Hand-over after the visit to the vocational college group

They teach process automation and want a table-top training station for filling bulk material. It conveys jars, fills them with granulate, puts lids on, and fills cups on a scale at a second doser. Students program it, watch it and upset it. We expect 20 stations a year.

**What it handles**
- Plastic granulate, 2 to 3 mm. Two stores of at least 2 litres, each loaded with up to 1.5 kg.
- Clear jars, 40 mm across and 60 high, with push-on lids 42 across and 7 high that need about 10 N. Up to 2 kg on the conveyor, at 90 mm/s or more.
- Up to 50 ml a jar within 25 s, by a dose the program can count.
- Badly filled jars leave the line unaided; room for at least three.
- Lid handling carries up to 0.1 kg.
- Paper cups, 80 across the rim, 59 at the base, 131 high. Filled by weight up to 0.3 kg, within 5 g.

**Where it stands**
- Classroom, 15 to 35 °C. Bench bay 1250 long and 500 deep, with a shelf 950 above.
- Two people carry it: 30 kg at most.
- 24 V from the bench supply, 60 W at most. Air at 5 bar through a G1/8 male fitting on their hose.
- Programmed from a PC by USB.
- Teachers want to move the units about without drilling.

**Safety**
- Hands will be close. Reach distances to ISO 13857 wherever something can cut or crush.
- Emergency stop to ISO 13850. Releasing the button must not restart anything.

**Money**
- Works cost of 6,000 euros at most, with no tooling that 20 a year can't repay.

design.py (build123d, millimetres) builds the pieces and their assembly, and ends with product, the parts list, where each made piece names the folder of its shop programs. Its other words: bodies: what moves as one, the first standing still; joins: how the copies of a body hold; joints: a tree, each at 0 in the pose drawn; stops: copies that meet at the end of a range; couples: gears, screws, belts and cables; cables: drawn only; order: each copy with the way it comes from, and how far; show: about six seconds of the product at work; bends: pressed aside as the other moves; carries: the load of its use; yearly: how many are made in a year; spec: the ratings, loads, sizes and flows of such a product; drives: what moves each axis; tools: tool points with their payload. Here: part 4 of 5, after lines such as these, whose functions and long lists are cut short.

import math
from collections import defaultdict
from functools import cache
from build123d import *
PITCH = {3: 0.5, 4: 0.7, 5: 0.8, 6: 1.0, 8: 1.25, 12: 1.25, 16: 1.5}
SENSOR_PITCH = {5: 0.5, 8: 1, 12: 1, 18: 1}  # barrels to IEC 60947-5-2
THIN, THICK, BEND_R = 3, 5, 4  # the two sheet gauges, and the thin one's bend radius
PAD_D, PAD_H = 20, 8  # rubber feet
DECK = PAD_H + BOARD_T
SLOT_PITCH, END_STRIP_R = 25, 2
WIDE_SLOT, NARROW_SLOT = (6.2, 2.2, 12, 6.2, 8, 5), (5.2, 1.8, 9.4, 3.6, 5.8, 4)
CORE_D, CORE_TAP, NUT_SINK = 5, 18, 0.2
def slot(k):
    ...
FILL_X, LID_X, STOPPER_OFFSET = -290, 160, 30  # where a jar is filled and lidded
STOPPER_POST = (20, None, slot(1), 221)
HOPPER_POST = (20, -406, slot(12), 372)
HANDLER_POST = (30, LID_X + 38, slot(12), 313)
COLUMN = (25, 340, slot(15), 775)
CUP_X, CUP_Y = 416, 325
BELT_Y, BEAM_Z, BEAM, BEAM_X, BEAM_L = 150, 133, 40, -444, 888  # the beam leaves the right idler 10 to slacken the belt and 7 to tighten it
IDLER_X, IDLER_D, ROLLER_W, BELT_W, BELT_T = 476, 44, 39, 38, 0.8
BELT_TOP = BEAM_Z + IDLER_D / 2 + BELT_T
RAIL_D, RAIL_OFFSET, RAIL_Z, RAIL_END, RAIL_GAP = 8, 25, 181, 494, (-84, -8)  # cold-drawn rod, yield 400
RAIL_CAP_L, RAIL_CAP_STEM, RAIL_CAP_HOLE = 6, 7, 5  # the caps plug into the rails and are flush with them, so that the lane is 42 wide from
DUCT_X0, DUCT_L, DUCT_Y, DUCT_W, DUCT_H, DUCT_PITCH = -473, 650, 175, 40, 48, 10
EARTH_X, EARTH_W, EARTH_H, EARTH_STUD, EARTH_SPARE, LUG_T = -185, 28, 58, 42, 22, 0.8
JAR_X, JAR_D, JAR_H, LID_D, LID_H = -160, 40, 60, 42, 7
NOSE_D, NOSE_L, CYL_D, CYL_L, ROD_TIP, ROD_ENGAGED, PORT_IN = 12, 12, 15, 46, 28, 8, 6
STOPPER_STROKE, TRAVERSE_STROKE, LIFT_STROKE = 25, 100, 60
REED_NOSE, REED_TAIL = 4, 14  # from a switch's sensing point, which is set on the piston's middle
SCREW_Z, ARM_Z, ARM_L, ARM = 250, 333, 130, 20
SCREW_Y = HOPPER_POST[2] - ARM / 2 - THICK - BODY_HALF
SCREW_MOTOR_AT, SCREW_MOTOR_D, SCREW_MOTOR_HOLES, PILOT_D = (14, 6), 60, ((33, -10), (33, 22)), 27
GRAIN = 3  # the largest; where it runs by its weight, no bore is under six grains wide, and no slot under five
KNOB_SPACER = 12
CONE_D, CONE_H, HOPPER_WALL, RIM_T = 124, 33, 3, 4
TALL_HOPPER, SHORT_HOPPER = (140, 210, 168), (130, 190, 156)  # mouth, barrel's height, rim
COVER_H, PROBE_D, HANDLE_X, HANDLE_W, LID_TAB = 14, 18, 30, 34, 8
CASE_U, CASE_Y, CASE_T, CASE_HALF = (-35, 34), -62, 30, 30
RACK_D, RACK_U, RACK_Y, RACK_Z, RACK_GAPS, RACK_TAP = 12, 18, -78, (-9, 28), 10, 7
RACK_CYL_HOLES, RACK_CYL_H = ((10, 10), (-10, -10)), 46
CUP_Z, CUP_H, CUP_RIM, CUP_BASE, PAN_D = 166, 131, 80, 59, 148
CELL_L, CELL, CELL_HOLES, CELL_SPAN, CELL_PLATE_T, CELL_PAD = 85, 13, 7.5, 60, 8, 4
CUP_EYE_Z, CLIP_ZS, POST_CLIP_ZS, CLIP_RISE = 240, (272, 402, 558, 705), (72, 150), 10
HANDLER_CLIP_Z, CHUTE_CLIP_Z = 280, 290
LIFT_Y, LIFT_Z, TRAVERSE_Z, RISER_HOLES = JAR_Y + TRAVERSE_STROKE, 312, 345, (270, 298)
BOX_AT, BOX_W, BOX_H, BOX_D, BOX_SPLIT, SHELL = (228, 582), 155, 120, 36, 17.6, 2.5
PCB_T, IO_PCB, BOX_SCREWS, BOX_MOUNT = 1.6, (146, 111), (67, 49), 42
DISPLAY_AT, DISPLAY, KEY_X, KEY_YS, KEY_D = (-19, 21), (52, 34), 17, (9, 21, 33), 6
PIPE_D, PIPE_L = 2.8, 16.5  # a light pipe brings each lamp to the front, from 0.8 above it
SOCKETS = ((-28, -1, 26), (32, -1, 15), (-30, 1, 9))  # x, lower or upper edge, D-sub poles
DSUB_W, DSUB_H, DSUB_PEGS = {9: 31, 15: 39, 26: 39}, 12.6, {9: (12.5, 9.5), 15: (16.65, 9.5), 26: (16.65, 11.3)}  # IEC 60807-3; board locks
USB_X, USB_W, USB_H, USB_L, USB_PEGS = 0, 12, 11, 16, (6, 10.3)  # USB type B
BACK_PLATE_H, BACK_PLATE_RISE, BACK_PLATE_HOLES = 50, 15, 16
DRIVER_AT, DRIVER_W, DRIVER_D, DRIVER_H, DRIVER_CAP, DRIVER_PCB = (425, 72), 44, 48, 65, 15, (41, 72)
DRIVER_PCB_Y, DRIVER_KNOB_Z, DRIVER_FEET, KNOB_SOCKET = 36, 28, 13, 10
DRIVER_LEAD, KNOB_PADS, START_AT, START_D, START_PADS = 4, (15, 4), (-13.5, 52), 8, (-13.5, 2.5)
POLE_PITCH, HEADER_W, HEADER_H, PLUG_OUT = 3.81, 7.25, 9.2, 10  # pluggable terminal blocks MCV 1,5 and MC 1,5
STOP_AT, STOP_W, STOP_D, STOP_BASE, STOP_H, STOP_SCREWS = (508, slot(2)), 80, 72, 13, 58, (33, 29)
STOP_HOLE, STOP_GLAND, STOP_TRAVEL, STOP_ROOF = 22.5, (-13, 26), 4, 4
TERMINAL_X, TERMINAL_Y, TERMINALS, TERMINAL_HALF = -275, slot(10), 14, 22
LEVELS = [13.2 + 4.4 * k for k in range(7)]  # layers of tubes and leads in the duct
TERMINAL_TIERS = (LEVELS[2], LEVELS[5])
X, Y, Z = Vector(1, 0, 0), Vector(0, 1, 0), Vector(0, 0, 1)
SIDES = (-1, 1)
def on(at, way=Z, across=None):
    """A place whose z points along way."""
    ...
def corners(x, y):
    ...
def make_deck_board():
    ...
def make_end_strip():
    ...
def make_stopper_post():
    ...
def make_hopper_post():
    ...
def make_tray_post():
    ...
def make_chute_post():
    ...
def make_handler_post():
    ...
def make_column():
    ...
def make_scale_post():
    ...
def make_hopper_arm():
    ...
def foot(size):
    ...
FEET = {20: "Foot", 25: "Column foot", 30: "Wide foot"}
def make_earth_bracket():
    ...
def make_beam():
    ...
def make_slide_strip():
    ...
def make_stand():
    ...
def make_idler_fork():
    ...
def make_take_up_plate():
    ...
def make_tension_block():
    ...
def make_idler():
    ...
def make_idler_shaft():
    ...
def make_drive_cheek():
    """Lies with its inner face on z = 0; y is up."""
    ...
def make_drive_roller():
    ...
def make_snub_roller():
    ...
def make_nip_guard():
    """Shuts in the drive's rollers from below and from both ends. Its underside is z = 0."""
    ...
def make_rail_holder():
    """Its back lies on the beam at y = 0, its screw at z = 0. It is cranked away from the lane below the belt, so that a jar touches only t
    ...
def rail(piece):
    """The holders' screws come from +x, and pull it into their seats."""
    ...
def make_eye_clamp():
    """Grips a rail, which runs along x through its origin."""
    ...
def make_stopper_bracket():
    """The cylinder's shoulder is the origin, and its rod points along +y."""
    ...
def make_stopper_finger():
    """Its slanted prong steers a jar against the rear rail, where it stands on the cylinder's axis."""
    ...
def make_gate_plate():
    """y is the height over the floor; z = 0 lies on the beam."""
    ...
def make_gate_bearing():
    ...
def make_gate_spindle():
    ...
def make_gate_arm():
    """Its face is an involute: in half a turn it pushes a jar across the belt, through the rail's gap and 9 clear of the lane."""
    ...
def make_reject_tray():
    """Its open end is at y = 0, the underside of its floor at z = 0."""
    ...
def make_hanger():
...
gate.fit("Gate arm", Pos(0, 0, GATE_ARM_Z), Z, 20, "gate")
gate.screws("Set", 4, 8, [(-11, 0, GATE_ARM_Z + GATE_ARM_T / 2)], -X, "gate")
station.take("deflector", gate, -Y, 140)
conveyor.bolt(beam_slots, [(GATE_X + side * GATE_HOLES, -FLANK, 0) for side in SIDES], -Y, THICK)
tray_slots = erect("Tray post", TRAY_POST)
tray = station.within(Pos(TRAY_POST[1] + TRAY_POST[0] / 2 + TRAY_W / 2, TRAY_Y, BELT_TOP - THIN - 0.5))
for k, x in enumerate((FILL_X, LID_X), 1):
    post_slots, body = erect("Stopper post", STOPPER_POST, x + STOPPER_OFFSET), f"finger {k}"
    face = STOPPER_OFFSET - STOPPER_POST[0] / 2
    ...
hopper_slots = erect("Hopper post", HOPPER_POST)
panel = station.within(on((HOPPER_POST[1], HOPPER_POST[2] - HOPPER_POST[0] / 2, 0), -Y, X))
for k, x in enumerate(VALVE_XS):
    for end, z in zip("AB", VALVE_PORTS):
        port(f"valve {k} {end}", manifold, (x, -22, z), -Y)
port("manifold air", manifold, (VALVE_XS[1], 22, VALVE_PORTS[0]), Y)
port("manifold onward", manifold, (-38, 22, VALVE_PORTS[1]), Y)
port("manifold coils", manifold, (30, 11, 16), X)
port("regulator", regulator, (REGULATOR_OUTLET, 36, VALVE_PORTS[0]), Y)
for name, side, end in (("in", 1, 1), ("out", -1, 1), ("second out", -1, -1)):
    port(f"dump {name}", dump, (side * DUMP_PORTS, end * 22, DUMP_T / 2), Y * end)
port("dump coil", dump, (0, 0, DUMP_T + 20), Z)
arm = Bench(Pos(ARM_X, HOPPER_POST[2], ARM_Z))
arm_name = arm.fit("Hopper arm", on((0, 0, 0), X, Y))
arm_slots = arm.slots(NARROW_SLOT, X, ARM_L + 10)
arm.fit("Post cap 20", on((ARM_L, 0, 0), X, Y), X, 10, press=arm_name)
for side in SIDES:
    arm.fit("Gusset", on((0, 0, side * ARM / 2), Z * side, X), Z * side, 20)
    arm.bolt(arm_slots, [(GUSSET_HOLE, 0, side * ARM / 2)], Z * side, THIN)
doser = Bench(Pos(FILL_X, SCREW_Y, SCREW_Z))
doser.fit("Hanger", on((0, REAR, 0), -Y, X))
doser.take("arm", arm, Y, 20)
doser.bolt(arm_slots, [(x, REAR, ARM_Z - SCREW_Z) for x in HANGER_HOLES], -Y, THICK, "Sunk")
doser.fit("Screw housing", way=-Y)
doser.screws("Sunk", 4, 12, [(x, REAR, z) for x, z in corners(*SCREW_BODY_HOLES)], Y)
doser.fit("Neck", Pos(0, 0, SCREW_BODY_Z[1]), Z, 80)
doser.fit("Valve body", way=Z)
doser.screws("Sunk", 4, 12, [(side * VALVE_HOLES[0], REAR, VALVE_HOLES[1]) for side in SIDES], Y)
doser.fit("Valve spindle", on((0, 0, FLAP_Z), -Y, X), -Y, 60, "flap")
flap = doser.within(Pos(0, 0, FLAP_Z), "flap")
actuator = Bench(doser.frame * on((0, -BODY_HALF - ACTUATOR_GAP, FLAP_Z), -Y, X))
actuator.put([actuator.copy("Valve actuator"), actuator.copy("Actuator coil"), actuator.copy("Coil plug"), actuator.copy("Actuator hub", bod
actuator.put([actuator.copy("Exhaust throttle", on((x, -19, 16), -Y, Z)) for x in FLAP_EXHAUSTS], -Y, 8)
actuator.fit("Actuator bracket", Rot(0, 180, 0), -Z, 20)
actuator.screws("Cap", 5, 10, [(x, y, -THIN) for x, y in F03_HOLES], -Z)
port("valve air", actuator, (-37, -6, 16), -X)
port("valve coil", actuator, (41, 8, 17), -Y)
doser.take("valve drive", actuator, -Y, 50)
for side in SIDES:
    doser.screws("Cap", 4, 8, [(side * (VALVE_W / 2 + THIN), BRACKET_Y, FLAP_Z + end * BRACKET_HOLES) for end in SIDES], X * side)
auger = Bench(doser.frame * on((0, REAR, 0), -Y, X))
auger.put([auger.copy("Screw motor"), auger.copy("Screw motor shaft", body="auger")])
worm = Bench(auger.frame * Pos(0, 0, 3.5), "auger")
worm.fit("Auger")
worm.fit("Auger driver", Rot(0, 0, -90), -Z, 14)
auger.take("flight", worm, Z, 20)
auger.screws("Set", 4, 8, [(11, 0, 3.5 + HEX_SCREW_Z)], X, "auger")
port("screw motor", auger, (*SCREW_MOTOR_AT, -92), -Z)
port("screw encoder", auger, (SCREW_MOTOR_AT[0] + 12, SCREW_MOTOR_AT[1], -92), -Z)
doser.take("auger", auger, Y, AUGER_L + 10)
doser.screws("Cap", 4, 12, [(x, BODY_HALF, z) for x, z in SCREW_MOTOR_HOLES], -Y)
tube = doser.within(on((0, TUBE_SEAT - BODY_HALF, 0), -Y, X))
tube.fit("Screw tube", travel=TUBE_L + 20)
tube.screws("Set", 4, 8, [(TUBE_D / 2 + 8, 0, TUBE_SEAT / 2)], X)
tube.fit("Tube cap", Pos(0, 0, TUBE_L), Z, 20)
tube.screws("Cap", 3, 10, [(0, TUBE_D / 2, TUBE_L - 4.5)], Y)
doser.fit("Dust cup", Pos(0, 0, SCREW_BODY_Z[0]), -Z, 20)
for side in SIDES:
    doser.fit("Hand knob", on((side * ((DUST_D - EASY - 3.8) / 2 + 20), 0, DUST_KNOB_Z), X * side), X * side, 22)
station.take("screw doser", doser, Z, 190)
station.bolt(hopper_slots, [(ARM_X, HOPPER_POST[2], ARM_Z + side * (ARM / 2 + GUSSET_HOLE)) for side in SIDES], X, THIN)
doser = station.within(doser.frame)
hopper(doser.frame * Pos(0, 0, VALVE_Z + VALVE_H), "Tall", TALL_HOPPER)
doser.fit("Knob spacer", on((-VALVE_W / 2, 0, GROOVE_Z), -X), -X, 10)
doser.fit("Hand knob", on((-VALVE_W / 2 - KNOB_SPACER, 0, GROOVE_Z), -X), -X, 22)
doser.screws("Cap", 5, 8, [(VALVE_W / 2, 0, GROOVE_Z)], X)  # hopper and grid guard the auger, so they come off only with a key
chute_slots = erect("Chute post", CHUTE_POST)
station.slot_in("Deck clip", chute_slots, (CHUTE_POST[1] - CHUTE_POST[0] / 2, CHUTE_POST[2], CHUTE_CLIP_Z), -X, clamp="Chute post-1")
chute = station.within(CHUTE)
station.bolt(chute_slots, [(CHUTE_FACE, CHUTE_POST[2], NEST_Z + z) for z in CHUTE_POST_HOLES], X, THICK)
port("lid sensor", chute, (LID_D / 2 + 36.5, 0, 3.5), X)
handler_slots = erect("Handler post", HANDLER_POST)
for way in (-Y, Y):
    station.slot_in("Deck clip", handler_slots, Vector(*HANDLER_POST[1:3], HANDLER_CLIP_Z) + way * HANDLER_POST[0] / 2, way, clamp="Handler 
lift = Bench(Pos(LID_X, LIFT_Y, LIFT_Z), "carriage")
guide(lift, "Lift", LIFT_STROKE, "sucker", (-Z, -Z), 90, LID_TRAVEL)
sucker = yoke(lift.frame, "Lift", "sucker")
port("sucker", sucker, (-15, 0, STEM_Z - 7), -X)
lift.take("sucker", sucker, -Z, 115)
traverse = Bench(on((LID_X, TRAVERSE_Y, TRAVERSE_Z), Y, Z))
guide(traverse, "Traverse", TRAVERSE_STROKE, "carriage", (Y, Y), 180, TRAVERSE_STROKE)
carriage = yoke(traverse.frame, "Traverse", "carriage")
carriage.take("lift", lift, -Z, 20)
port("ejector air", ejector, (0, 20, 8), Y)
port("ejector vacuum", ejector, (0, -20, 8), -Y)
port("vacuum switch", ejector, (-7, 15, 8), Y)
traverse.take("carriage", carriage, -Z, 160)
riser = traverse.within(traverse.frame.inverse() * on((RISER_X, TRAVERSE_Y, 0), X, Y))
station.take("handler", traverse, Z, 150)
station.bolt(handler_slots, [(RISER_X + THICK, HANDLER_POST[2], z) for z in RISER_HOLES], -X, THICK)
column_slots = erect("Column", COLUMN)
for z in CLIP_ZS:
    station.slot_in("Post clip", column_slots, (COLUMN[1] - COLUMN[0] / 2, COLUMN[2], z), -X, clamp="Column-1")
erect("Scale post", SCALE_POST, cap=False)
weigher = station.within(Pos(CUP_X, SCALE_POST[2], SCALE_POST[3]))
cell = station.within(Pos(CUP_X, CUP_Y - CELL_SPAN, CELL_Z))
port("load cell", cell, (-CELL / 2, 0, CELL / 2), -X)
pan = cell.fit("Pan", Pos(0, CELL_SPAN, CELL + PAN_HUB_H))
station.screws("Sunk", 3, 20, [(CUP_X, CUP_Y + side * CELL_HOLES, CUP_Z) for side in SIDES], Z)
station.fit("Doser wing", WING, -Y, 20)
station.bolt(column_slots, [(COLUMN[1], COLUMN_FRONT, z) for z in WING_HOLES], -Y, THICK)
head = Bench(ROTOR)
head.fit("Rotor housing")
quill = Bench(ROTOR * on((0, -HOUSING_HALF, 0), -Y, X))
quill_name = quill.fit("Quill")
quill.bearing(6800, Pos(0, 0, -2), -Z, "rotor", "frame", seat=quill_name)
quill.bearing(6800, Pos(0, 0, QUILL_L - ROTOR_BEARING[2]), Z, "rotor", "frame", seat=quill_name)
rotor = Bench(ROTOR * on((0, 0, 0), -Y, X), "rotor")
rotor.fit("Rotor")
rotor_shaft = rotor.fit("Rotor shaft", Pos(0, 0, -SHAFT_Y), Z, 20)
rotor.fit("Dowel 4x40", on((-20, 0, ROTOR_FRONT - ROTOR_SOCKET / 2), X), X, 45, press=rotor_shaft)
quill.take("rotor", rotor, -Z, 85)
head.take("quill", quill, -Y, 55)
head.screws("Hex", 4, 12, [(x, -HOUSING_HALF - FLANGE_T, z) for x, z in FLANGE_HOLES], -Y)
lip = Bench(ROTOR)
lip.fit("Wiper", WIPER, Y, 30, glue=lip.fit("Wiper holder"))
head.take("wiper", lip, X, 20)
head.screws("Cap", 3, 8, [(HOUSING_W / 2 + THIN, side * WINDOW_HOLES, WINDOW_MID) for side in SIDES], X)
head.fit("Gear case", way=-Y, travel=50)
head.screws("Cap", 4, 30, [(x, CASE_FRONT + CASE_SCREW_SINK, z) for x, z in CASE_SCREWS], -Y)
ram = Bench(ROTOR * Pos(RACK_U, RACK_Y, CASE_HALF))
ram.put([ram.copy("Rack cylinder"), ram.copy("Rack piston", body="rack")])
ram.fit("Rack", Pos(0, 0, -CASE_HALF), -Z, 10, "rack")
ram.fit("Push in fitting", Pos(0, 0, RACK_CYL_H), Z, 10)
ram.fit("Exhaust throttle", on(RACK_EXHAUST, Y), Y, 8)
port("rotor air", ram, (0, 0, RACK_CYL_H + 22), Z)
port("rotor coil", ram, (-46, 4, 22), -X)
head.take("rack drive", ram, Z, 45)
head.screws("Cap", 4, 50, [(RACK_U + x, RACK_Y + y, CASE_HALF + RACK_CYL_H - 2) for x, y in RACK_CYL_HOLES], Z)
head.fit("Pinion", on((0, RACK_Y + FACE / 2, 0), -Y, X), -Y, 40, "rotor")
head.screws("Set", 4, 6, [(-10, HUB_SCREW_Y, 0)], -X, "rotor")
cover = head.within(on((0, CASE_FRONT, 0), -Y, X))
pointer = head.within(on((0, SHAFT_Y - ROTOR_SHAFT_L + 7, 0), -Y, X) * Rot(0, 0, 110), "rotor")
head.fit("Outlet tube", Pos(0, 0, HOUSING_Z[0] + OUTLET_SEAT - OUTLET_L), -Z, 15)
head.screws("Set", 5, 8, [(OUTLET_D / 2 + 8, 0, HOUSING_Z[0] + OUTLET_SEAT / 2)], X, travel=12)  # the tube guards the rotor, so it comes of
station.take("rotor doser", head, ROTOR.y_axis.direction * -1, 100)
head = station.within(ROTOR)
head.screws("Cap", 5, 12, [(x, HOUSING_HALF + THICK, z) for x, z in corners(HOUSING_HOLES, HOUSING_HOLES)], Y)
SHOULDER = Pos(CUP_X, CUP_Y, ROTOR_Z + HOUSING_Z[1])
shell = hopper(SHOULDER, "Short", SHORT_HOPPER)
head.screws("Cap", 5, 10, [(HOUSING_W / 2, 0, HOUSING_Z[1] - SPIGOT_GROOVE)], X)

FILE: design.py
lid = Bench(SHOULDER * Pos(0, 0, CONE_H + SHORT_HOPPER[1] + RIM_T))
lid.fit("Hopper cover", rests=shell)
PROBE_L, PROBE_Z = 84, COVER_H - 12
probe = lid.fit("Level probe", Pos(0, 0, PROBE_Z))
lid.fit("Sensor nut M18", Pos(0, 0, COVER_H), Z, 75)
lid.fit("Sensor nut M18", Pos(0, 0, COVER_H - 8), -Z, 20)
lid.fit("Plug M12", on((0, 0, PROBE_Z + PROBE_L), Z, -X), Z, 10, press=probe)  # pushed on, then held by its coupling nut
port("level probe", lid, (-34, 0, PROBE_Z + PROBE_L + 7.3), -X)
station.take("hopper cover", lid, Z, 20)
eye = station.within(on((COLUMN[1] + COLUMN[0] / 2, CUP_Y, CUP_EYE_Z), X, Y))
eye.fit("Cup eye tab", travel=20)
eye.bolt(column_slots, [(COLUMN[2] - CUP_Y, side * 8, 0) for side in SIDES], Z, THIN)
eye.fit("Cup sensor", on((0, 0, 23), -Z), Z, 30)
eye.fit("Sensor nut M12", Pos(0, 0, THIN), Z, 25)
eye.fit("Sensor nut M12", Pos(0, 0, -4), -Z, 25)
port("cup sensor", eye, (0, 0, -17), -Z)

# ---- Interface box
box = Bench(on((BOX_AT[0], COLUMN_FRONT - THICK, BOX_AT[1]), -Y, X))
box.fit("Box tray")
card = Bench(box.frame * Pos(0, 0, BOX_SPLIT))
pcb = card.fit("Interface board", Pos(0, 0, -PCB_T))
card.fit("Display", Pos(*DISPLAY_AT, 0), solder=pcb)
card.put([card.copy("Key", Pos(KEY_X, y, 0), solder=pcb) for y in KEY_YS])
socket_places = [Pos(x, edge * BOX_H / 2, 0) * Rot(0, 0, 90 - 90 * edge) for x, edge, _ in SOCKETS]
sockets = card.put([card.copy(f"Socket {poles} pole", place, solder=pcb) for place, (_, _, poles) in zip(socket_places, SOCKETS)])
usb = card.fit("USB socket", Pos(USB_X, BOX_H / 2, 0), solder=pcb)
box.take("interface board", card, Z, 20)
front = Bench(box.frame)
panel_name = front.fit("Box front")
front.put([front.copy("Light pipe", Pos(x, y, BOX_D), glue=panel_name) for x, y in LAMP_SPOTS], Z, 20)
box.take("box front", front, Z, 30)
box.screws("Tapping", 2.9, 16, [(x, y, 9) for x, y in corners(*BOX_SCREWS)], -Z)
box.fit("Back plate", Pos(0, BACK_PLATE_RISE, -THICK), -Z, 10)
box.screws("Tapping", 4.2, 16, [(side * BOX_MOUNT, BACK_PLATE_RISE, -THICK) for side in SIDES], -Z)
for k, (place, socket, (_, edge, poles)) in enumerate(zip(socket_places, sockets, SOCKETS), 1):
    box.fit(f"Plug {poles} pole", Pos(0, 0, BOX_SPLIT) * place, Y * edge, 10, press=socket)  # pushed on, then held by its two jack screws
    for end, x in (("", 0), (" A", -2), (" B", 2)):
        port(f"plug {k}{end}", box.within(Pos(0, 0, BOX_SPLIT) * place), (x, HOOD_L[poles], DSUB_H / 2), Y)
box.fit("USB plug", Pos(USB_X, BOX_H / 2, BOX_SPLIT), Y, 12, press=usb)
port("usb", box, (USB_X, BOX_H / 2 + USB_HOOD, BOX_SPLIT + USB_H / 2), Y)
station.take("interface", box, -Y, 40)
station.bolt(column_slots, [(COLUMN[1], COLUMN_FRONT, BOX_AT[1] + BACK_PLATE_RISE + side * BACK_PLATE_HOLES) for side in SIDES], -Y, THICK)
computer = station.within(Pos(COLUMN[1], slot(17) - SLOT_PITCH / 2 + 10, DECK))  # where the programming lead lies until a computer takes it
computer.fit("Computer plug", rests="Deck board-3")
port("computer", computer, (0, 0, 4), -X)

# ---- Motor controller and stop box
driver = Bench(Pos(*DRIVER_AT, DECK))
case = driver.fit("Driver case")
dial = driver.within(on((0, SHELL, DRIVER_KNOB_Z), -Y, X))
driver.steps.append({"put": [dial.copy("Potentiometer"), dial.copy("Potentiometer spindle", Pos(0, 0, -5), "speed knob")], "path": [[0, 23, 0], [0, 0, 60]]})
dial.fit("Potentiometer nut", Pos(0, 0, SHELL), Z, 20)
button = driver.within(on((START_AT[0], 0, START_AT[1]), -Y, X))
button.fit("Start button", travel=16, snap=case)
for side in SIDES:
    port(f"start {side}", button, (side * 1.27, -3.4, -10), -Y)
    port(f"start pad {side}", driver, (START_PADS[0] + side * 1.27, DRIVER_PCB_Y - PCB_T, DRIVER_PCB_Z + START_PADS[1]), -Y)
card = Bench(driver.frame)
pcb = card.fit("Driver board", on((0, DRIVER_PCB_Y, DRIVER_PCB_Z), -Y, X))
header_places = {name: on((x, DRIVER_PCB_Y, z), Y, -X) for name, (x, z, _) in DRIVER_PORTS.items()}
headers = card.put([card.copy(f"Terminal socket {poles} pole", header_places[name], solder=pcb) for name, (_, _, poles) in DRIVER_PORTS.items()], Y, 10)
driver.take("driver board", card, Z, 80)
driver.fit("Driver cap", Pos(0, 0, DRIVER_H), Z, 20)
driver.screws("Tapping", 2.9, 13, [(x, y, DRIVER_H + 4) for x, y in DRIVER_SCREWS], Z)
station.take("motor controller", driver, -Y, 100)
station.bolt(deck, [(DRIVER_AT[0] + side * DRIVER_FEET, slot(2), DECK) for side in SIDES], Z, THICK)
knob = station.within(dial.frame * Pos(0, 0, 7.5), "speed knob")
knob.fit("Speed knob", travel=14)
knob.screws("Set", 3, 6, [(0, 9, 6)], Y)
port("potentiometer", dial, (0, 8, -4.5), Y)
port("knob pads", driver, (KNOB_PADS[0], DRIVER_PCB_Y - PCB_T, DRIVER_PCB_Z + KNOB_PADS[1]), -Y)
for header, (name, (_, _, poles)) in zip(headers, DRIVER_PORTS.items()):
    socket = station.within(driver.frame * header_places[name])
    socket.fit(f"Terminal plug {poles} pole", travel=12, press=header)
    port(f"driver {name}", socket, (0, 0, HEADER_H + PLUG_OUT), Z)

stop = station.within(Pos(*STOP_AT, DECK))
stop.fit("Stop base")
stop.bolt(deck, [(x, y, 0) for x, y in STOP_FEET], Z, THIN)
hood = Bench(stop.frame)
hood.fit("Stop cover")
hood.fit("Gland", on((-STOP_W / 2, *STOP_GLAND), -X), -X, 12)
hood.fit("Gland nut", on((SHELL - STOP_W / 2, *STOP_GLAND), X, Z), X, 8)
hood.put([hood.copy("Stop switch", Pos(0, 0, STOP_H)), hood.copy("Mushroom", Pos(0, 0, STOP_H), "stop button")], Z, 45)
hood.fit("Switch nut", Pos(0, 0, STOP_H - STOP_ROOF - 6), -Z, 60)
port("stop", hood, (-8, -6, STOP_GLAND[1]), Vector(-20, STOP_GLAND[0] + 6, 0).normalized())
stop.take("stop cover", hood, Z, 40)
stop.screws("Tapping", 2.9, 13, [(x, y, STOP_BASE + 4) for x, y in corners(*STOP_SCREWS)], Z)

# ---- The work
station.fit("Cup", Pos(CUP_X, CUP_Y, CUP_Z), X, 130, rests=pan)
jar = station.fit("Jar", Pos(JAR_X, BELT_Y, BELT_TOP), Z, 70, "jar")
station.fit("Jar lid", Pos(JAR_X, BELT_Y, BELT_TOP + JAR_H + 1.5 - LID_H), Z, 10, "jar", press=jar)


# ======== Tubes and leads

CABLES = []
CLEAR_TUBE, BLUE_TUBE, GREY_LEAD, BLACK_LEAD = "#c8ccd4 plastic", "#3c5c88 plastic", "#686a6e plastic", "black rubber"
LAYERS, DUCT_END = [DECK + z for z in LEVELS], DUCT_X0 + DUCT_L


def lane_y(lane):
    return DUCT_Y + 13.5 + 4.4 * lane

def lead(name, length):
    """The point that lies so far straight out of a port."""
    return tuple(LEADS[name][1] + LEADS[name][2] * length)


def cable(d, finish, start, corners, end, carried=0):
    """Runs from port to port round corners that are as wide as the straights allow; a fourth number limits a corner's radius.
    The first corners, so many as carried says, move with the starting port."""
    (first, head, _), (last, tail, _) = LEADS[start], LEADS[end]
    points = [head, *[Vector(corner[:3]) for corner in corners], tail]
    legs = [b - a for a, b in zip(points, points[1:])]
    turns = [0, *[math.tan(math.radians(u.get_angle(v)) / 2) for u, v in zip(legs, legs[1:])], 0]
    through = [(first, head, legs[0])]
    for k, corner in enumerate(corners, 1):
        radius = min(*corner[3:], 80, legs[k - 1].length / (turns[k - 1] + turns[k]), legs[k].length / (turns[k] + turns[k + 1]))
        for side, leg in zip(SIDES, legs[k - 1:k + 1]):
            through.append((first if k <= carried else last, points[k] + leg.normalized() * side * radius * turns[k], leg))
    through.append((last, tail, legs[-1]))
    kept = [a for a, b in zip(through, through[1:]) if (a[1] - b[1]).length > 0.5] + through[-1:]
    CABLES.append({"d": d, "finish": finish, "through": [[body, numbers(at), numbers(way.normalized())] for body, at, way in kept]})


def gap(x):
    return DUCT_X0 + min(DUCT_GAPS, key=lambda gap: abs(DUCT_X0 + gap - x))


def tube(start, corners, lane, layer, valve, finish=CLEAR_TUBE, carried=0):
    """On from the last corner along a lane of the duct, out of its rear wall and up into the manifold."""
    x, y, _ = LEADS[valve][1]
    cable(4, finish, start, [*corners, (x, lane_y(lane), LAYERS[layer], 12.5), (x, y, LAYERS[layer], 25)], valve, carried)


def wire(start, corners, lane, tier, k, d=2.5, finish=GREY_LEAD, carried=0):
    """On from the last corner along a lane of the duct to a terminal."""
    x, _, z = LEADS[f"in {tier}.{k}"][1]
    cable(d, finish, start, [*corners, (x, lane_y(lane), z, 3.1 * d)], f"in {tier}.{k}", carried)


SENSE, POWER = (DECK + z for z in TERMINAL_TIERS)

# Air: all of it passes the dump valve, to the manifold and on to the flap's valve, and to the rotor's. A valve's port B has air at rest, and goes to a cylinder's front port A.
cable(4, BLUE_TUBE, "regulator", [lead("regulator", 16), lead("dump in", 53)], "dump in")
cable(4, BLUE_TUBE, "dump out", [lead("dump out", 42), lead("manifold air", 13)], "manifold air")
x, y, _ = LEADS["manifold onward"][1]
cable(4, BLUE_TUBE, "manifold onward", [lead("manifold onward", 12), (x - 10, y, 250), (x - 10, y, ARM_Z + 11), (HOPPER_POST[1] + 25, SCREW_Y - 20, ARM_Z + 10), lead("valve air", 30)], "valve air")

# Stoppers: down the post through its clips, and under the conveyor
for k, x in enumerate((FILL_X, LID_X), 1):
    x, y, lane = x + STOPPER_OFFSET + STOPPER_POST[0] / 2 + CLIP_RISE, STOPPER_POST[2], 2 * k - 2
    for layer, (end, side) in enumerate((("B", -1), ("A", 1))):
        start, z = f"stopper {k} {end}", LAYERS[layer]
        drop = (x + 2, y + 2.2 * side)
        tube(start, [lead(start, 39), (*drop, POST_CLIP_ZS[1] + 14, 14), (*drop, z, 12.5), (gap(x + 2) if k == 1 else x + 2, lane_y(lane), z, 12.5)], lane, layer, f"valve {lane} {'AB'[layer]}")
    start = f"stopper {k} reed"
    down = [lead(start, 12), (x - 64, y - 32, 140), (x - 30, y - 22, 125), (x - 2.5, y - 12, 115), (x - 2.5, y, 95, 20), (x - 2.5, y, SENSE, 8)]
    if k == 1:
        cable(2.5, GREY_LEAD, start, [*down, (gap(x - 4), y + 60, SENSE)], "in 0.3")
    else:
        wire(start, [*down, (x - 2.5, lane_y(0), SENSE, 12)], 0, 0, 7)

# Jar sensors: down in front of the beam, and under it
cable(3, GREY_LEAD, "jar sensor 2", [lead("jar sensor 2", 58), (LEADS["in 0.4"][1].X, BELT_Y - 45, SENSE, 20)], "in 0.4")
for start, lane, k in (("jar sensor 1", 0, 0), ("jar sensor 3", -0.75, 6)):
    x, y, z = LEADS[start][1]
    x = gap(x - 30)
    wire(start, [(x, y, z), (x, BELT_Y - 45, SENSE, 20), (x, lane_y(lane), SENSE, 9.3)], lane, 0, k, 3)

# The end sensor and the belt's encoder: behind the conveyor, along the top of the duct, and down to their terminals past the earth wire
x, y, z = lead("end sensor", 16)
for start, lane, k, corners_before in (("end sensor", 4.25, 6, [(x, y, z), (x, lane_y(3.25), LAYERS[6] + 10), (DUCT_END + 45, lane_y(3.25), LAYERS[6] + 10)]),
                                       ("belt encoder", 3.25, 4, [(*lead("belt encoder", lane_y(3.25) - LEADS["belt encoder"][1].Y), 20)])):
    wire(start, [*corners_before, (DUCT_END + 20, lane_y(lane), LAYERS[6]), (EARTH_X - 4, lane_y(lane), LAYERS[6]), (EARTH_X - 16, lane_y(lane), POWER)], lane, 1, k, 3)

# Deflector
x, y = DECK_CLIPS[0]
tube("gate A", [lead("gate A", 16), (x - 24, y - 20, LAYERS[1], 14), (x - 10, y, LAYERS[0] - 1, 14), (gap(x + 25), y, LAYERS[0] - 1, 13), (gap(x + 25), lane_y(1), LAYERS[0], 12.5)], 1, 0, "valve 1 A")
tube("gate B", [lead("gate B", 22.2), (gap(x + 35), y + 4, DECK + CLIP_RISE - 2.2, 13), (gap(x + 35), y + 35, LAYERS[1]), (gap(x + 35), lane_y(1), LAYERS[1], 12.5)], 1, 1, "valve 1 B")
x, y, z = LEADS["gate switch"][1]
x = gap(x - 20)
wire("gate switch", [(x, y, z), (x, y, SENSE), (x, lane_y(-1.5), SENSE, 7.8)], -1.5, 0, 5)

# Handler: what rides on the carriage comes over in loops to the clip on the post's front face
x, y, top = HANDLER_POST[1], HANDLER_POST[2] - HANDLER_POST[0] / 2 - CLIP_RISE, 500


def loop(start, u, v, lane, z, *rise):
    return [*rise, (x + u, y + v, rise[-1][2]), (x + u, y + v, z, 20), (x + u, lane_y(lane), z, 15)]


tube("lift A", loop("lift A", 2.4, -2.4, 1, LAYERS[4], lead("lift A", 15), (LID_X + 14, LIFT_Y - 28, 400), (LID_X + 14, LIFT_Y - 28, top - 8)), 1, 4, "valve 4 B", carried=3)
tube("lift B", loop("lift B", -2.4, -2.4, 1, LAYERS[3], lead("lift B", 63)), 1, 3, "valve 4 A", carried=1)
tube("ejector air", loop("ejector air", 2.4, 2.4, 0, LAYERS[3], lead("ejector air", 20), (LID_X - 18, LIFT_Y + 13, 440), (LID_X - 12, LIFT_Y + 13, top + 8)), 0, 3, "valve 3 A", carried=3)
wire("lift reed", loop("lift reed", -2.4, 2.4, 2.25, SENSE, lead("lift reed", 82)), 2.25, 0, 10, carried=1)
wire("lift far", loop("lift far", -4.9, 0, 3, SENSE, lead("lift far", 108)), 3, 0, 11, carried=1)
wire("vacuum switch", [lead("vacuum switch", 25), (LID_X - 26, LIFT_Y + 13, 440), (LID_X - 20, LIFT_Y + 13, top + 16), (x + 4.9, y, top + 16), (x + 4.9, y, HANDLER_CLIP_Z - 40),
                       (x + 8, y, POWER, 20), (x + 8, lane_y(4.25), POWER, 15)], 4.25, 1, 13, carried=3)
cable(4, CLEAR_TUBE, "sucker", [lead("sucker", 20), (LID_X - 35, LIFT_Y - 30, LIFT_Z - 29), (LID_X - 39, LIFT_Y - 30, LIFT_Z - 58), lead("ejector vacuum", 66)], "ejector vacuum", carried=2)
x, y = HANDLER_POST[1], HANDLER_POST[2] + HANDLER_POST[0] / 2 + CLIP_RISE


def drop(u, v, into, lane, z, radius=12.5):
    return [(x + u, y + v, HANDLER_CLIP_Z + 20, 14), (x + u, y + v, z, 15), (gap(into), y + v, z, 20), (gap(into), lane_y(lane), z, radius)]


tube("traverse A", [lead("traverse A", 32), (LID_X - 8, y - 1, HANDLER_CLIP_Z + 20), *drop(-2.4, -2.2, 145, 2, LAYERS[4])], 2, 4, "valve 5 B")
tube("traverse B", [lead("traverse B", 30), *drop(-2.4, 2.2, 135, 2, LAYERS[3])], 2, 3, "valve 5 A")
wire("traverse reed", [lead("traverse reed", 14), (x, y + 105, 325), *drop(2.4, 1.5, 115, 4.5, SENSE, 7.8)], 4.5, 0, 13)
wire("traverse far", [lead("traverse far", 30), (x + 2.4, y + 45, 362), *drop(2.4, -1.5, 125, 3.75, SENSE)], 3.75, 0, 12)
wire("lid sensor", [lead("lid sensor", 12), (DUCT_END + 55, lane_y(4.5), 165), (DUCT_END + 55, lane_y(4.5), SENSE, 10), (DUCT_END + 30, lane_y(1.5), SENSE)], 1.5, 0, 9)

# Column: the rotor's own valve takes its air from the dump valve's second outlet. Three runs share the clips, and the load cell's lead rises beside a trunk
x, y = COLUMN[1] - COLUMN[0] / 2 - CLIP_RISE, COLUMN[2]
tube("rotor air", [lead("rotor air", 85), (x + 14, y - 95, 647), (x - 2.4, y - 2.4, 640, 14), (x - 2.4, y - 2.4, LAYERS[4], 20), (x - 28, lane_y(0), LAYERS[4], 30),
                   (FILL_X + 10, lane_y(0), LAYERS[4]), (FILL_X - 25, lane_y(0), LAYERS[5])], 0, 5, "dump second out", "#55565a plastic")
wire("rotor coil", [lead("rotor coil", 48), (x + 2.4, y - 2.4, 470, 20), (x + 2.4, y - 2.4, POWER, 20), (x - 45, lane_y(3), POWER, 30)], 3, 1, 12, 3)
wire("cup sensor", [lead("cup sensor", 14), (*lead("cup sensor", 14)[:2], SENSE, 20), (x - 60, lane_y(0.75), SENSE, 30)], 0.75, 0, 8, 3)
cable(3.5, "#77736a plastic", "level probe", [lead("level probe", 25), (x - 48, y - 40, 845), (x - 36, y - 20, 790), (x + 2.4, y + 2.4, CLIP_ZS[3] + 30), (x + 2.4, y + 2.4, CLIP_ZS[2] - 35), (x - 58, y + 2.4, CLIP_ZS[2] - 35),
                                               (x - 66, y - 6, 700), lead("plug 3 A", 30)], "plug 3 A")
cable(3.5, GREY_LEAD, "load cell", [lead("load cell", 80), (x - 55, y - 36, 140), (x - 52, y - 36, 440), (x - 46, y + 14, 520), (x - 50, y + 14, 676), lead("plug 3 B", 20)], "plug 3 B")
cable(3.5, "#d8d6cc plastic", "usb", [lead("usb", 29), (x - 76, y + 30, 707), (x - 50, y + 30, 640), (x - 50, y + 30, DECK + 4, 25), lead("computer", 25)], "computer")

# The two trunks from the interface box to the terminal strip
for start, end, x, y in (("plug 1", "out 0.8", 249, 384), ("plug 2", "out 1.8", 256, 391)):
    (u, _, z), floor = LEADS[end][1], DECK + 3.2
    cable(6, GREY_LEAD, start, [lead(start, 40), (x, y - 36, 200), (x, y - 30, floor, 20), (x - 45, y, floor, 25), (u, y, floor, 25), (u, y - 50, z, 40)], end)

# Valve coils, motors, stop button and earth
cable(3, BLACK_LEAD, "valve coil", [lead("valve coil", 60), (*lead("in 1.2", 16)[:2], 170), lead("in 1.2", 16)], "in 1.2")
cable(5, GREY_LEAD, "manifold coils", [lead("manifold coils", 30), (FILL_X - 30, TERMINAL_Y + 50, SENSE), lead("out 0.0", 31)], "out 0.0")
cable(3, BLACK_LEAD, "dump coil", [lead("dump coil", 25), lead("out 1.0", 90)], "out 1.0")
x, y, z = lead("screw encoder", 16)
cable(3, GREY_LEAD, "screw encoder", [(x, y, z), (LEADS["out 0.2"][1].X, y, SENSE, 30)], "out 0.2")
cable(2.5, "#9cb030 plastic", "earth", [], "in 1.9")
x, y = DECK_CLIPS[1]
cable(DRIVER_LEAD, BLACK_LEAD, "belt motor", [lead("belt motor", 24), (x - 40, y, 80), (x - 40, y, DECK + CLIP_RISE), (x + 85, y, DECK + CLIP_RISE), (x + 85, BELT_Y, DECK + 12), lead("driver belt", 23)], "driver belt")
cable(DRIVER_LEAD, BLACK_LEAD, "stop", [(*lead("stop", 21.2), 20), (DRIVER_AT[0] - 40, STOP_AT[1] + STOP_GLAND[0], DECK + STOP_GLAND[1], 20), (DRIVER_AT[0] - 42, BELT_Y, DECK + 27), lead("driver stop", 23)], "driver stop")
x, y, z = LEADS["driver screw"][1]
cable(DRIVER_LEAD, BLACK_LEAD, "driver screw", [(x, lane_y(2), z, 25), (x - 100, lane_y(2), z), (DUCT_END + 60, lane_y(2), LAYERS[6]), (gap(FILL_X - 15), lane_y(2), LAYERS[6], 12.5), (gap(FILL_X - 15), SCREW_Y + 145, LAYERS[6], 30),
                                      lead("screw motor", 23)], "screw motor")
for name, lane, k in (("driver supply", 1, 11), ("driver signal", 0, 10)):
    x, _, z = LEADS[name][1]
    wire(name, [(x, lane_y(lane), z, 25), (DUCT_END + 140, lane_y(lane), POWER)], lane, 1, k, DRIVER_LEAD, BLACK_LEAD)
(x, y, _), (u, _, z) = LEADS["potentiometer"][1], LEADS["knob pads"][1]
cable(1.6, GREY_LEAD, "potentiometer", [(x, y, z), (u, y, z)], "knob pads")
for side in SIDES:
    (x, y, _), z = LEADS[f"start {side}"][1], LEADS[f"start pad {side}"][1].Z
    cable(1.2, GREY_LEAD, f"start {side}", [(x, y, z)], f"start pad {side}")

# ======== Pieces

AL, EXTRUDED, SHEET, ACETAL, ACRYLIC = "aluminium 6061-T6", "aluminium 6063-T6", "aluminium 5052-H32", "acetal (POM)", "acrylic"
BRASS, STEEL, STAINLESS = "brass C360", "stainless steel 303", "stainless steel 304"
SILVER, GREY, BLACK = "aluminium", "#77797a anodised aluminium", "#262626 anodised aluminium"
PALE_BLUE, DEEP_BLUE = "clear #8fb4dc", "clear #3f86cf"


def made(material, finish, *names, folder=None):
    return {name: {"folder": folder or name.lower().replace(" ", "_"), "material": material, "finish": finish} for name in names}


def bought(what, finish, material, grams, *threads, **more):
    return {"bought": what, "finish": finish, "material": material, "grams": grams, **({"threads": list(threads)} if threads else {}), **more}


def thread(male, d, start, end, pitch=None):
    return {"male": male, "d": d, "pitch": pitch or PITCH[d], "from": list(start), "to": list(end)}


def axial(male, d, z0, z1, pitch=None):
    return thread(male, d, (0, 0, z0), (0, 0, z1), pitch)


def air_unit(name, stroke):
    what = f"air cylinder ISO 6432, bore 10, stroke {stroke}, magnetic piston"
    ports = [thread(False, 5, (CYL_D / 2, 0, z), (CYL_D / 2 - 4.5, 0, z)) for z in cylinder_ports(stroke)]
    return {f"{name} cylinder": bought(what, "stainless steel", STAINLESS, round(30 + 0.17 * stroke), axial(True, NOSE_D, 0, NOSE_L), *ports),
            f"{name} piston": bought(what, "chrome", STAINLESS, round(6 + 0.1 * stroke), axial(True, 4, ROD_TIP - 12, ROD_TIP))}


BELT_DRIVE = "DC worm gear motor 24 V 20 W, 62:1, 50 rpm, 1.5 N m, hollow shaft 12, with Hall encoder, 4 pulses a motor turn"
SCREW_DRIVE = "DC gear motor 24 V 10 W, 50:1, 60 rpm, 1 N m, with Hall encoder"
VALVE_DRIVE = "pneumatic quarter-turn actuator F03, 1.5 N m, with 5/2 solenoid valve 24 V 1 W and end switch"
GATE_DRIVE = "pneumatic vane swivel actuator, size 8, 180 degrees, 0.35 N m, with end stops and end switch"
RACK_DRIVE = "compact single-acting air cylinder, bore 16, stroke 15, 20 N spring return, with flanged 3/2 solenoid valve 24 V 1 W and end switch"
STOP_UNIT = "emergency stop button 22 mm, twist release, 2 NC, 24 V 4 A"
POT = "potentiometer 10 k, shaft 6"

PIECES = {
    **made(EXTRUDED, SILVER, "Deck board", "Beam", "Stopper post", "Hopper post", "Tray post", "Chute post", "Handler post", "Column", "Scale post", "Hopper arm"),
    **made(AL, SILVER, *FEET.values(), "Rail holder", "Tension block", "Idler", "Drive cheek", "Drive roller", "Stopper bracket", "Gate arm", "Neck",
           "Valve body", "Rotor housing", "Quill", "Gear case", "Cell plate", "Pan hub", "Guide block", "Lift yoke", "Traverse yoke"),
    **made(AL, GREY, "Screw housing", "Dust cup"),
    **made(AL, BLACK, "Idler fork", "Eye clamp", "Pointer"),
    **made(SHEET, SILVER, "Stand", "Earth bracket", "Take up plate", "Gate plate", "Doser wing", "Cup eye tab", "Riser", "Near cheek", "Far cheek", "Back plate", "Air panel",
           "Nip guard", "Actuator bracket"),
    **made(SHEET, GREY, "Hanger", "Gear cover", "Pan"),
    **made(SHEET, BLACK, "End strip"),
    **made(STEEL, "stainless steel", "Front rail", "Entry rail", "Exit rail", "Idler shaft", "Gate spindle", "Rotor shaft", "Pinion", "Auger driver"),
    **made(STAINLESS, "stainless steel", "Outlet tube"),
    **made(BRASS, "brass", "Screw tube", "Tube cap", "Rack", "Valve spindle"),
    **made("phosphor bronze", "bronze", "Guide bush"),
    **made(ACETAL, "black plastic", "Chute bed", "Lid nest"),
    **made(ACETAL, "white plastic", "Snub roller", "Stopper finger", "Gate bearing", "Rotor", "Speed knob"),
    **made("HDPE", "white plastic", "Slide strip"),
    **made(ACRYLIC, "clear", "Reject tray", "Hopper grid"),
    **made("rubber NBR", "black rubber", "Valve flap", "Wiper"),
    **made("PA12", "#8c8e8c plastic", "Auger", "Wiper holder"),
    **made("PA12", "#cfd1cb plastic", "Box tray", "Box front", "Driver cap"),
    **made("PA12", "#98a09a plastic", "Driver case"),
    **made("PA12", "#d8a80c plastic", "Stop cover"),
    **made("PA12", "#26282a plastic", "Stop base"),
    **made("FR4", "green", "Interface board", "Driver board"),
    **STANDARD,
    **{f"Bearing {size} {part}": {"bought": f"BEARING {size}"} for size in (608, 6901, 6800) for part in ("inner", "outer")},
    "Washer M3": {"bought": "ISO7089 M3"},
    "Washer M4": {"bought": "ISO7089 M4"},
    "Washer M5": {"bought": "ISO7089 M5"},
    "Dowel 6x50": {"bought": "ISO2338 6x50"},
    "Dowel 6x55": {"bought": "ISO2338 6x55"},
    "Dowel 4x40": {"bought": "ISO2338 4x40"},
    "Nut M5": {"bought": "ISO4032 M5"},
    "Rod nut": {"bought": "ISO4035 M4"},
    "Tension nut": {"bought": "ISO4032 M3"},
    "Sensor nut M8": {"bought": "ISO4035 M8x1"},
    "Cable lug": bought("angled ring cable lug M5", "tin", "copper", 1),
    "Rubber foot": {"bought": f"FOOT {PAD_D}x{PAD_H}"},
    "Gland": {"bought": "GLAND M16", "finish": "#d8d8d4 plastic"},
    "Gland nut": bought("gland lock nut M16x1.5", "#d8d8d4 plastic", "PA6", 2, axial(False, 16, 0, 5)),
    "Slot nut M5": bought("T-slot nut M5, slot 6, with spring ball and earthing teeth", "zinc steel", "mild steel S235", 4, axial(False, 5, -NUT_SINK, 0.7 - WIDE_SLOT[4])),
    "Slot nut M4": bought("T-slot nut M4, slot 5, with spring ball and earthing teeth", "zinc steel", "mild steel S235", 2, axial(False, 4, -NUT_SINK, 0.7 - NARROW_SLOT[4])),
    **{f"Post cap {size}": bought(f"profile end cap {size} x {size}", "#b4b6b2 plastic" if size == COLUMN[0] else "black plastic", "PA6-GF30", size // 8) for size in (20, 25, 30)},
    "Rail cap": bought(f"domed end plug {RAIL_D}, with a ribbed stem for a hole of {RAIL_CAP_HOLE}", "black plastic", "LDPE", 0.4),
    "Deck clip": bought("cable clip for slot 6", "white plastic", "PA6", 2),
    "Post clip": bought("cable clip for slot 5", "white plastic", "PA6", 2),
    "Gusset": bought("die-cast angle bracket 28 x 28 for slot 5", "#48494a paint", "aluminium A380", 11),
    "Hand knob": bought("star knob 24 with long neck, M5x20 with polyamide tip", "black plastic", "PA6-GF30", 11, axial(True, 5, -20, 0)),
    "Knob spacer": bought(f"spacer sleeve 5.3 x 10 x {KNOB_SPACER}", BLACK, AL, 2),
    "Tall hopper": bought("moulded dispenser hopper 2.8 l, spigot 44", PALE_BLUE, "copolyester", 420),
    "Short hopper": bought("moulded dispenser hopper 2.4 l, spigot 44", DEEP_BLUE, "copolyester", 370),
    "Hopper cover": bought("moulded hopper lid 150 with handle and sensor hole", DEEP_BLUE, "copolyester", 100),
    "Duct": bought(f"slotted wiring duct {DUCT_W} x {DUCT_H}, {DUCT_L} long", "#62635a plastic", "PVC", 190),
    "Duct cover": bought(f"wiring duct cover {DUCT_W}, {DUCT_L} long", "#8a8b84 plastic", "PVC", 55, flexible=True),
    "Terminal strip": bought("two-tier I/O terminal strip, 28 ways, with a 24 V 6 A inlet, supply rails and three fused feeds", "#b9b49f plastic", "PA6", 160),
    **{f"Fuse {amps} A": bought(f"pull-out fuse plug for a terminal strip, with a 5 x 20 fuse, {amps} A", "#4a4c4a plastic", "PA6", 4) for amps in (1, 3)},
    "Belt": bought(f"single-ply PU fabric conveyor belt {BELT_W} x {BELT_T}, for counter-flexing round 20", "#2a2c2a rubber", "TPU", 75),
    "Belt gearbox": bought(BELT_DRIVE, "#6c7670 paint", "aluminium A380", 420),
    "Belt motor": bought(BELT_DRIVE, "black paint", "mild steel S235", 560),
    "Belt sleeve": bought(BELT_DRIVE, "steel", "steel C45", 50, thread(False, 4, (10, 0, 7), (6, 0, 7))),
    "Screw motor": bought(SCREW_DRIVE, "zinc steel", "mild steel S235", 480, *[thread(False, 4, (x, y, 0), (x, y, -9)) for x, y in SCREW_MOTOR_HOLES]),
    "Screw motor shaft": bought(SCREW_DRIVE, "steel", "steel C45", 12),
    "Valve actuator": bought(VALVE_DRIVE, "#d4d4d0 paint", AL, 190, *[thread(False, 5, (x, y, 0), (x, y, 8)) for x, y in F03_HOLES],
                             *[thread(False, 5, (x, -19, 16), (x, -14.5, 16)) for x in FLAP_EXHAUSTS]),

    "Actuator coil": bought(VALVE_DRIVE, "#2a5f8c plastic", "PA6-GF30", 30),
    "Coil plug": bought(VALVE_DRIVE, "black plastic", "PA6-GF30", 10),
    "Actuator hub": bought(VALVE_DRIVE, "steel", "steel C45", 35),
    "Gate actuator": bought(GATE_DRIVE, "aluminium", AL, 80, *[thread(False, 5, (15, -6, z), (10.5, -6, z)) for z in GATE_PORTS]),
    "Gate actuator shaft": bought(GATE_DRIVE, "steel", STAINLESS, 9),
    "Rack cylinder": bought(RACK_DRIVE, "#d4d4d0 paint", AL, 130, axial(False, 5, RACK_CYL_H, RACK_CYL_H - 4.5), thread(False, 5, RACK_EXHAUST, Vector(RACK_EXHAUST) - Y * 4.5)),
    "Rack piston": bought(RACK_DRIVE, "chrome", STAINLESS, 14, axial(True, 4, RACK_Z[1] - CASE_HALF - 5.5, RACK_Z[1] - CASE_HALF)),
    **air_unit("Stopper", STOPPER_STROKE), **air_unit("Traverse", TRAVERSE_STROKE), **air_unit("Lift", LIFT_STROKE),
    "Lift rod": bought("ground guide rod 8 h6 x 125", "chrome", "hardened shaft steel", 49),
    "Traverse rod": bought("ground guide rod 8 h6 x 165", "chrome", "hardened shaft steel", 65),
    "Throttle": bought("one-way flow control elbow M5, tube 4", "#c4c6d0 plastic", "PBT-GF30", 5, axial(True, 5, -3.5, 0)),
    "Pressure elbow": bought("pressure-regulating flow control elbow M5, tube 4, set to 2 bar", "#c4c6d0 plastic", "PBT-GF30", 8, axial(True, 5, -3.5, 0)),
    "Exhaust throttle": bought("exhaust flow control with silencer M5", "brass", BRASS, 3, axial(True, 5, -3.5, 0)),
    "Push in fitting": bought("straight push-in fitting M5 with supply flow control, tube 4", "black plastic", "PBT-GF30", 4, axial(True, 5, -3.5, 0)),
    "Reed switch": bought(f"magnetic cylinder switch 24 V with barrel clip, sensing {REED_NOSE} behind its nose", "black plastic", "PA6", 3),
    "Cup holder": bought("suction cup holder M4 with filter and inner stop", "nickel", BRASS, 12, axial(True, 4, 0, 5)),
    "Suction cup": bought("bellows suction cup 26", "#4c4a3c rubber", "rubber NBR", 3),
    "Ejector": bought("vacuum ejector, nozzle 0.5, with vacuum switch 24 V", "#7c7e7c plastic", "PA6-GF30", 15),
    "Manifold": bought("valve manifold, five 5/2 and one 3/2 solenoid valve 24 V 1 W", "#c2b8a0 plastic", AL, 230),
    "Dump valve": bought("3/2 soft-start and dump valve 24 V 1 W, normally venting, with silencer and two outlets", "#c2b8a0 plastic", AL, 60),
    "Regulator": bought("filter regulator G1/8, 5 micron, 0.5 to 7 bar, with shut-off", "#8c8e8c paint", "aluminium A380", 140, thread(False, G18, (0, 17, 30), (0, 17, 22), G18_PITCH),
                        thread(False, G18, (-16.5, 12, 15), (-8.5, 12, 15), G18_PITCH)),
    "Regulator knob": bought("locking knob for filter regulator", "#2a68a8 plastic", ACETAL, 6),
    "Gauge": bought("pressure gauge 27, G1/8, 10 bar", "white plastic", "ABS", 15, axial(True, G18, -6, 0, G18_PITCH)),
    "Jar sensor": bought("diffuse optical sensor M8, 24 V PNP", "nickel", BRASS, 8, axial(True, 8, 0, 24, SENSOR_PITCH[8])),
    "Lid sensor": bought("diffuse optical sensor M5, 24 V PNP", "black paint", STAINLESS, 4, axial(True, 5, 0, 28, SENSOR_PITCH[5])),
    "Cup sensor": bought("diffuse optical sensor M12, 24 V PNP", "nickel", BRASS, 18, axial(True, 12, 0, 32, SENSOR_PITCH[12])),
    "Level probe": bought("ultrasonic level sensor M18, 24 V, 0 to 10 V", "nickel", BRASS, 55, axial(True, PROBE_D, 0, 62, SENSOR_PITCH[PROBE_D])),
    **{f"Sensor nut M{d}": bought(f"sensor lock nut M{d}x{SENSOR_PITCH[d]}", "nickel", BRASS, grams, axial(False, d, 0, height, SENSOR_PITCH[d])) for d, height, grams in ((5, 2.5, 0.5), (12, 4, 4), (PROBE_D, 4, 8))},
    "Plug M8": bought("angled sensor plug, size 8", "black plastic", "TPU", 4),
    "Plug M12": bought("angled sensor plug, size 12", "black plastic", "TPU", 10),
    "Load cell": bought("single-point load cell 3 kg, 5 V", "aluminium", AL, 32, *[thread(False, 3, (0, CELL_SPAN + side * CELL_HOLES, CELL), (0, CELL_SPAN + side * CELL_HOLES, 0)) for side in SIDES]),
    "Display": bought("LCD module 128 x 64, I2C, 5 V", "#46564c plastic", "glass", 28),
    "Light pipe": bought(f"panel light pipe {PIPE_D} x {PIPE_L}, with a low head", "clear", "PC", 0.1),
    "Key": bought("tactile switch 6 x 6 with cap", "#8c908c plastic", "PA6", 1),
    **{f"Socket {poles} pole": bought(f"D-sub board socket with housing and board locks, {poles} poles", "zinc steel", "steel DC01", poles) for poles in DSUB_W},
    **{f"Plug {poles} pole": bought(f"D-sub plug with hood, {poles} poles", "#85826e plastic", "ABS", 10 + poles) for poles in DSUB_W},
    "USB socket": bought("USB type B board socket", "zinc steel", "steel DC01", 3),
    "USB plug": bought("USB lead A to B, its B plug", "#e4e0d0 plastic", "PVC", 8),
    "Computer plug": bought("USB lead A to B, its A plug", "#e4e0d0 plastic", "PVC", 7),
    **{f"Terminal socket {poles} pole": bought(f"upright board socket for a terminal plug, pitch {POLE_PITCH}, {poles} poles, coded", "green plastic", "PA6", poles / 4) for _, _, poles in DRIVER_PORTS.values()},
    **{f"Terminal plug {poles} pole": bought(f"screw terminal plug, pitch {POLE_PITCH}, {poles} poles, 8 A, coded", "green plastic", "PA6", poles) for _, _, poles in DRIVER_PORTS.values()},
    "Start button": bought(f"snap-in push button, hole {START_D}, 1 NO, 24 V 0.5 A", "#e4e4e0 plastic", "PA6", 2),
    "Potentiometer": bought(POT, "zinc steel", "steel DC01", 7, axial(True, 7, 0, 6.5, 0.75)),
    "Potentiometer spindle": bought(POT, "aluminium", AL, 2),
    "Potentiometer nut": bought("panel nut M7x0.75", "zinc steel", "mild steel S235", 1, axial(False, 7, 0, 2, 0.75)),
    "Stop switch": bought(STOP_UNIT, "#d8a80c plastic", "PA6", 28, axial(True, 22, -14, 0, 1.5)),
    "Mushroom": bought(STOP_UNIT, "#b42428 plastic", "PA6", 16),
    "Switch nut": bought("ring nut M22x1.5", "black plastic", "PA6", 3, axial(False, 22, 0, 6, 1.5)),
    "Cup": bought("paper cup 0.4 l", "#e4e2cc plastic", "card", 10, prop=True),
    "Jar": bought("sample jar 40 x 60", "clear", "PS", 15, prop=True),
    "Jar lid": bought("push-on lid 40", "#d8c83c plastic", "LDPE", 3, prop=True),
    "Tall granulate": bought(f"granulate 2 to {GRAIN} mm, left fill", "#c4bc48 plastic", "PP", 150, prop=True),
    "Short granulate": bought(f"granulate 2 to {GRAIN} mm, right fill", "#c4bc48 plastic", "PP", 230, prop=True),
}


def copies(piece, shape):
    return [place * shape for place in PLACES[piece]]


if __name__ == "__main__":
    assembly = Compound(children=[
        *copies("Deck board", make_deck_board()),  # Deck board
        *copies("End strip", make_end_strip()),  # End strip
        *copies("Earth bracket", make_earth_bracket()),  # Earth bracket
        *copies("Stand", make_stand()),  # Stand
        *copies("Beam", make_beam()),  # Beam
        *copies("Slide strip", make_slide_strip()),  # Slide strip
        *copies("Idler fork", make_idler_fork()),  # Idler fork
        *copies("Idler", make_idler()),  # Idler
        *copies("Idler shaft", make_idler_shaft()),  # Idler shaft
        *copies("Take up plate", make_take_up_plate()),  # Take up plate
        *copies("Tension block", make_tension_block()),  # Tension block
        *copies("Drive cheek", make_drive_cheek()),  # Drive cheek
        *copies("Drive roller", make_drive_roller()),  # Drive roller
        *copies("Snub roller", make_snub_roller()),  # Snub roller
        *copies("Nip guard", make_nip_guard()),  # Nip guard
        *copies("Rail holder", make_rail_holder()),  # Rail holder
        *copies("Eye clamp", make_eye_clamp()),  # Eye clamp
        *copies("Front rail", rail("Front rail")),  # Front rail
        *copies("Entry rail", rail("Entry rail")),  # Entry rail
        *copies("Exit rail", rail("Exit rail")),  # Exit rail
        *copies("Gate plate", make_gate_plate()),  # Gate plate
        *copies("Gate spindle", make_gate_spindle()),  # Gate spindle
        *copies("Gate bearing", make_gate_bearing()),  # Gate bearing
        *copies("Gate arm", make_gate_arm()),  # Gate arm
        *copies("Foot", foot(20)),  # Foot
        *copies("Column foot", foot(25)),  # Column foot
        *copies("Wide foot", foot(30)),  # Wide foot
        *copies("Tray post", make_tray_post()),  # Tray post
        *copies("Reject tray", make_reject_tray()),  # Reject tray
        *copies("Stopper post", make_stopper_post()),  # Stopper post
        *copies("Stopper bracket", make_stopper_bracket()),  # Stopper bracket
        *copies("Stopper finger", make_stopper_finger()),  # Stopper finger
        *copies("Hopper post", make_hopper_post()),  # Hopper post
        *copies("Air panel", make_air_panel()),  # Air panel
        *copies("Hopper arm", make_hopper_arm()),  # Hopper arm
        *copies("Hanger", make_hanger()),  # Hanger
        *copies("Screw housing", make_screw_housing()),  # Screw housing
        *copies("Neck", make_neck()),  # Neck
        *copies("Valve spindle", make_valve_spindle()),  # Valve spindle
        *copies("Valve flap", make_valve_flap()),  # Valve flap
        *copies("Valve body", make_valve_body()),  # Valve body
        *copies("Actuator bracket", make_actuator_bracket()),  # Actuator bracket
        *copies("Auger", make_auger()),  # Auger
        *copies("Auger driver", make_auger_driver()),  # Auger driver
        *copies("Hopper grid", make_hopper_grid()),  # Hopper grid
        *copies("Screw tube", make_screw_tube()),  # Screw tube
        *copies("Tube cap", make_tube_cap()),  # Tube cap
        *copies("Dust cup", make_dust_cup()),  # Dust cup
        *copies("Chute post", make_chute_post()),  # Chute post
        *copies("Near cheek", make_near_cheek()),  # Near cheek
        *copies("Lid nest", make_lid_nest()),  # Lid nest
        *copies("Chute bed", make_chute_bed()),  # Chute bed
        *copies("Far cheek", make_far_cheek()),  # Far cheek
        *copies("Handler post", make_handler_post()),  # Handler post
        *copies("Guide block", make_guide_block()),  # Guide block
        *copies("Guide bush", make_guide_bush()),  # Guide bush
        *copies("Lift yoke", make_lift_yoke()),  # Lift yoke
        *copies("Traverse yoke", make_traverse_yoke()),  # Traverse yoke
        *copies("Riser", make_riser()),  # Riser
        *copies("Column", make_column()),  # Column
        *copies("Scale post", make_scale_post()),  # Scale post
        *copies("Cell plate", make_cell_plate()),  # Cell plate
        *copies("Pan hub", make_pan_hub()),  # Pan hub
        *copies("Pan", make_pan()),  # Pan
        *copies("Doser wing", make_doser_wing()),  # Doser wing
        *copies("Rotor housing", make_rotor_housing()),  # Rotor housing
        *copies("Quill", make_quill()),  # Quill
        *copies("Rotor", make_rotor()),  # Rotor
        *copies("Rotor shaft", make_rotor_shaft()),  # Rotor shaft
        *copies("Wiper", make_wiper()),  # Wiper
        *copies("Wiper holder", make_wiper_holder()),  # Wiper holder
        *copies("Gear case", make_gear_case()),  # Gear case

        *copies("Rack", make_rack()),  # Rack
        *copies("Pinion", make_pinion()),  # Pinion
        *copies("Gear cover", make_gear_cover()),  # Gear cover
        *copies("Pointer", make_pointer()),  # Pointer
        *copies("Outlet tube", make_outlet_tube()),  # Outlet tube
        *copies("Cup eye tab", make_cup_eye_tab()),  # Cup eye tab
        *copies("Box tray", make_box_tray()),  # Box tray
        *copies("Interface board", make_interface_board()),  # Interface board
        *copies("Box front", make_box_front()),  # Box front
        *copies("Back plate", make_back_plate()),  # Back plate
        *copies("Driver case", make_driver_case()),  # Driver case
        *copies("Driver board", make_driver_board()),  # Driver board
        *copies("Driver cap", make_driver_cap()),  # Driver cap
        *copies("Speed knob", make_speed_knob()),  # Speed knob
        *copies("Stop base", make_stop_base()),  # Stop base
        *copies("Stop cover", make_stop_cover()),  # Stop cover
        *copies("Rubber foot", make_rubber_foot()),  # Rubber foot
        *copies("Duct", make_duct()),  # Duct
        *copies("Slot nut M5", slot_nut(WIDE_SLOT)),  # Slot nut M5
        *copies("Duct cover", make_duct_cover()),  # Duct cover
        *copies("Terminal strip", make_terminal_strip()),  # Terminal strip
        *copies("Fuse 1 A", make_fuse_plug()),  # Fuse 1 A
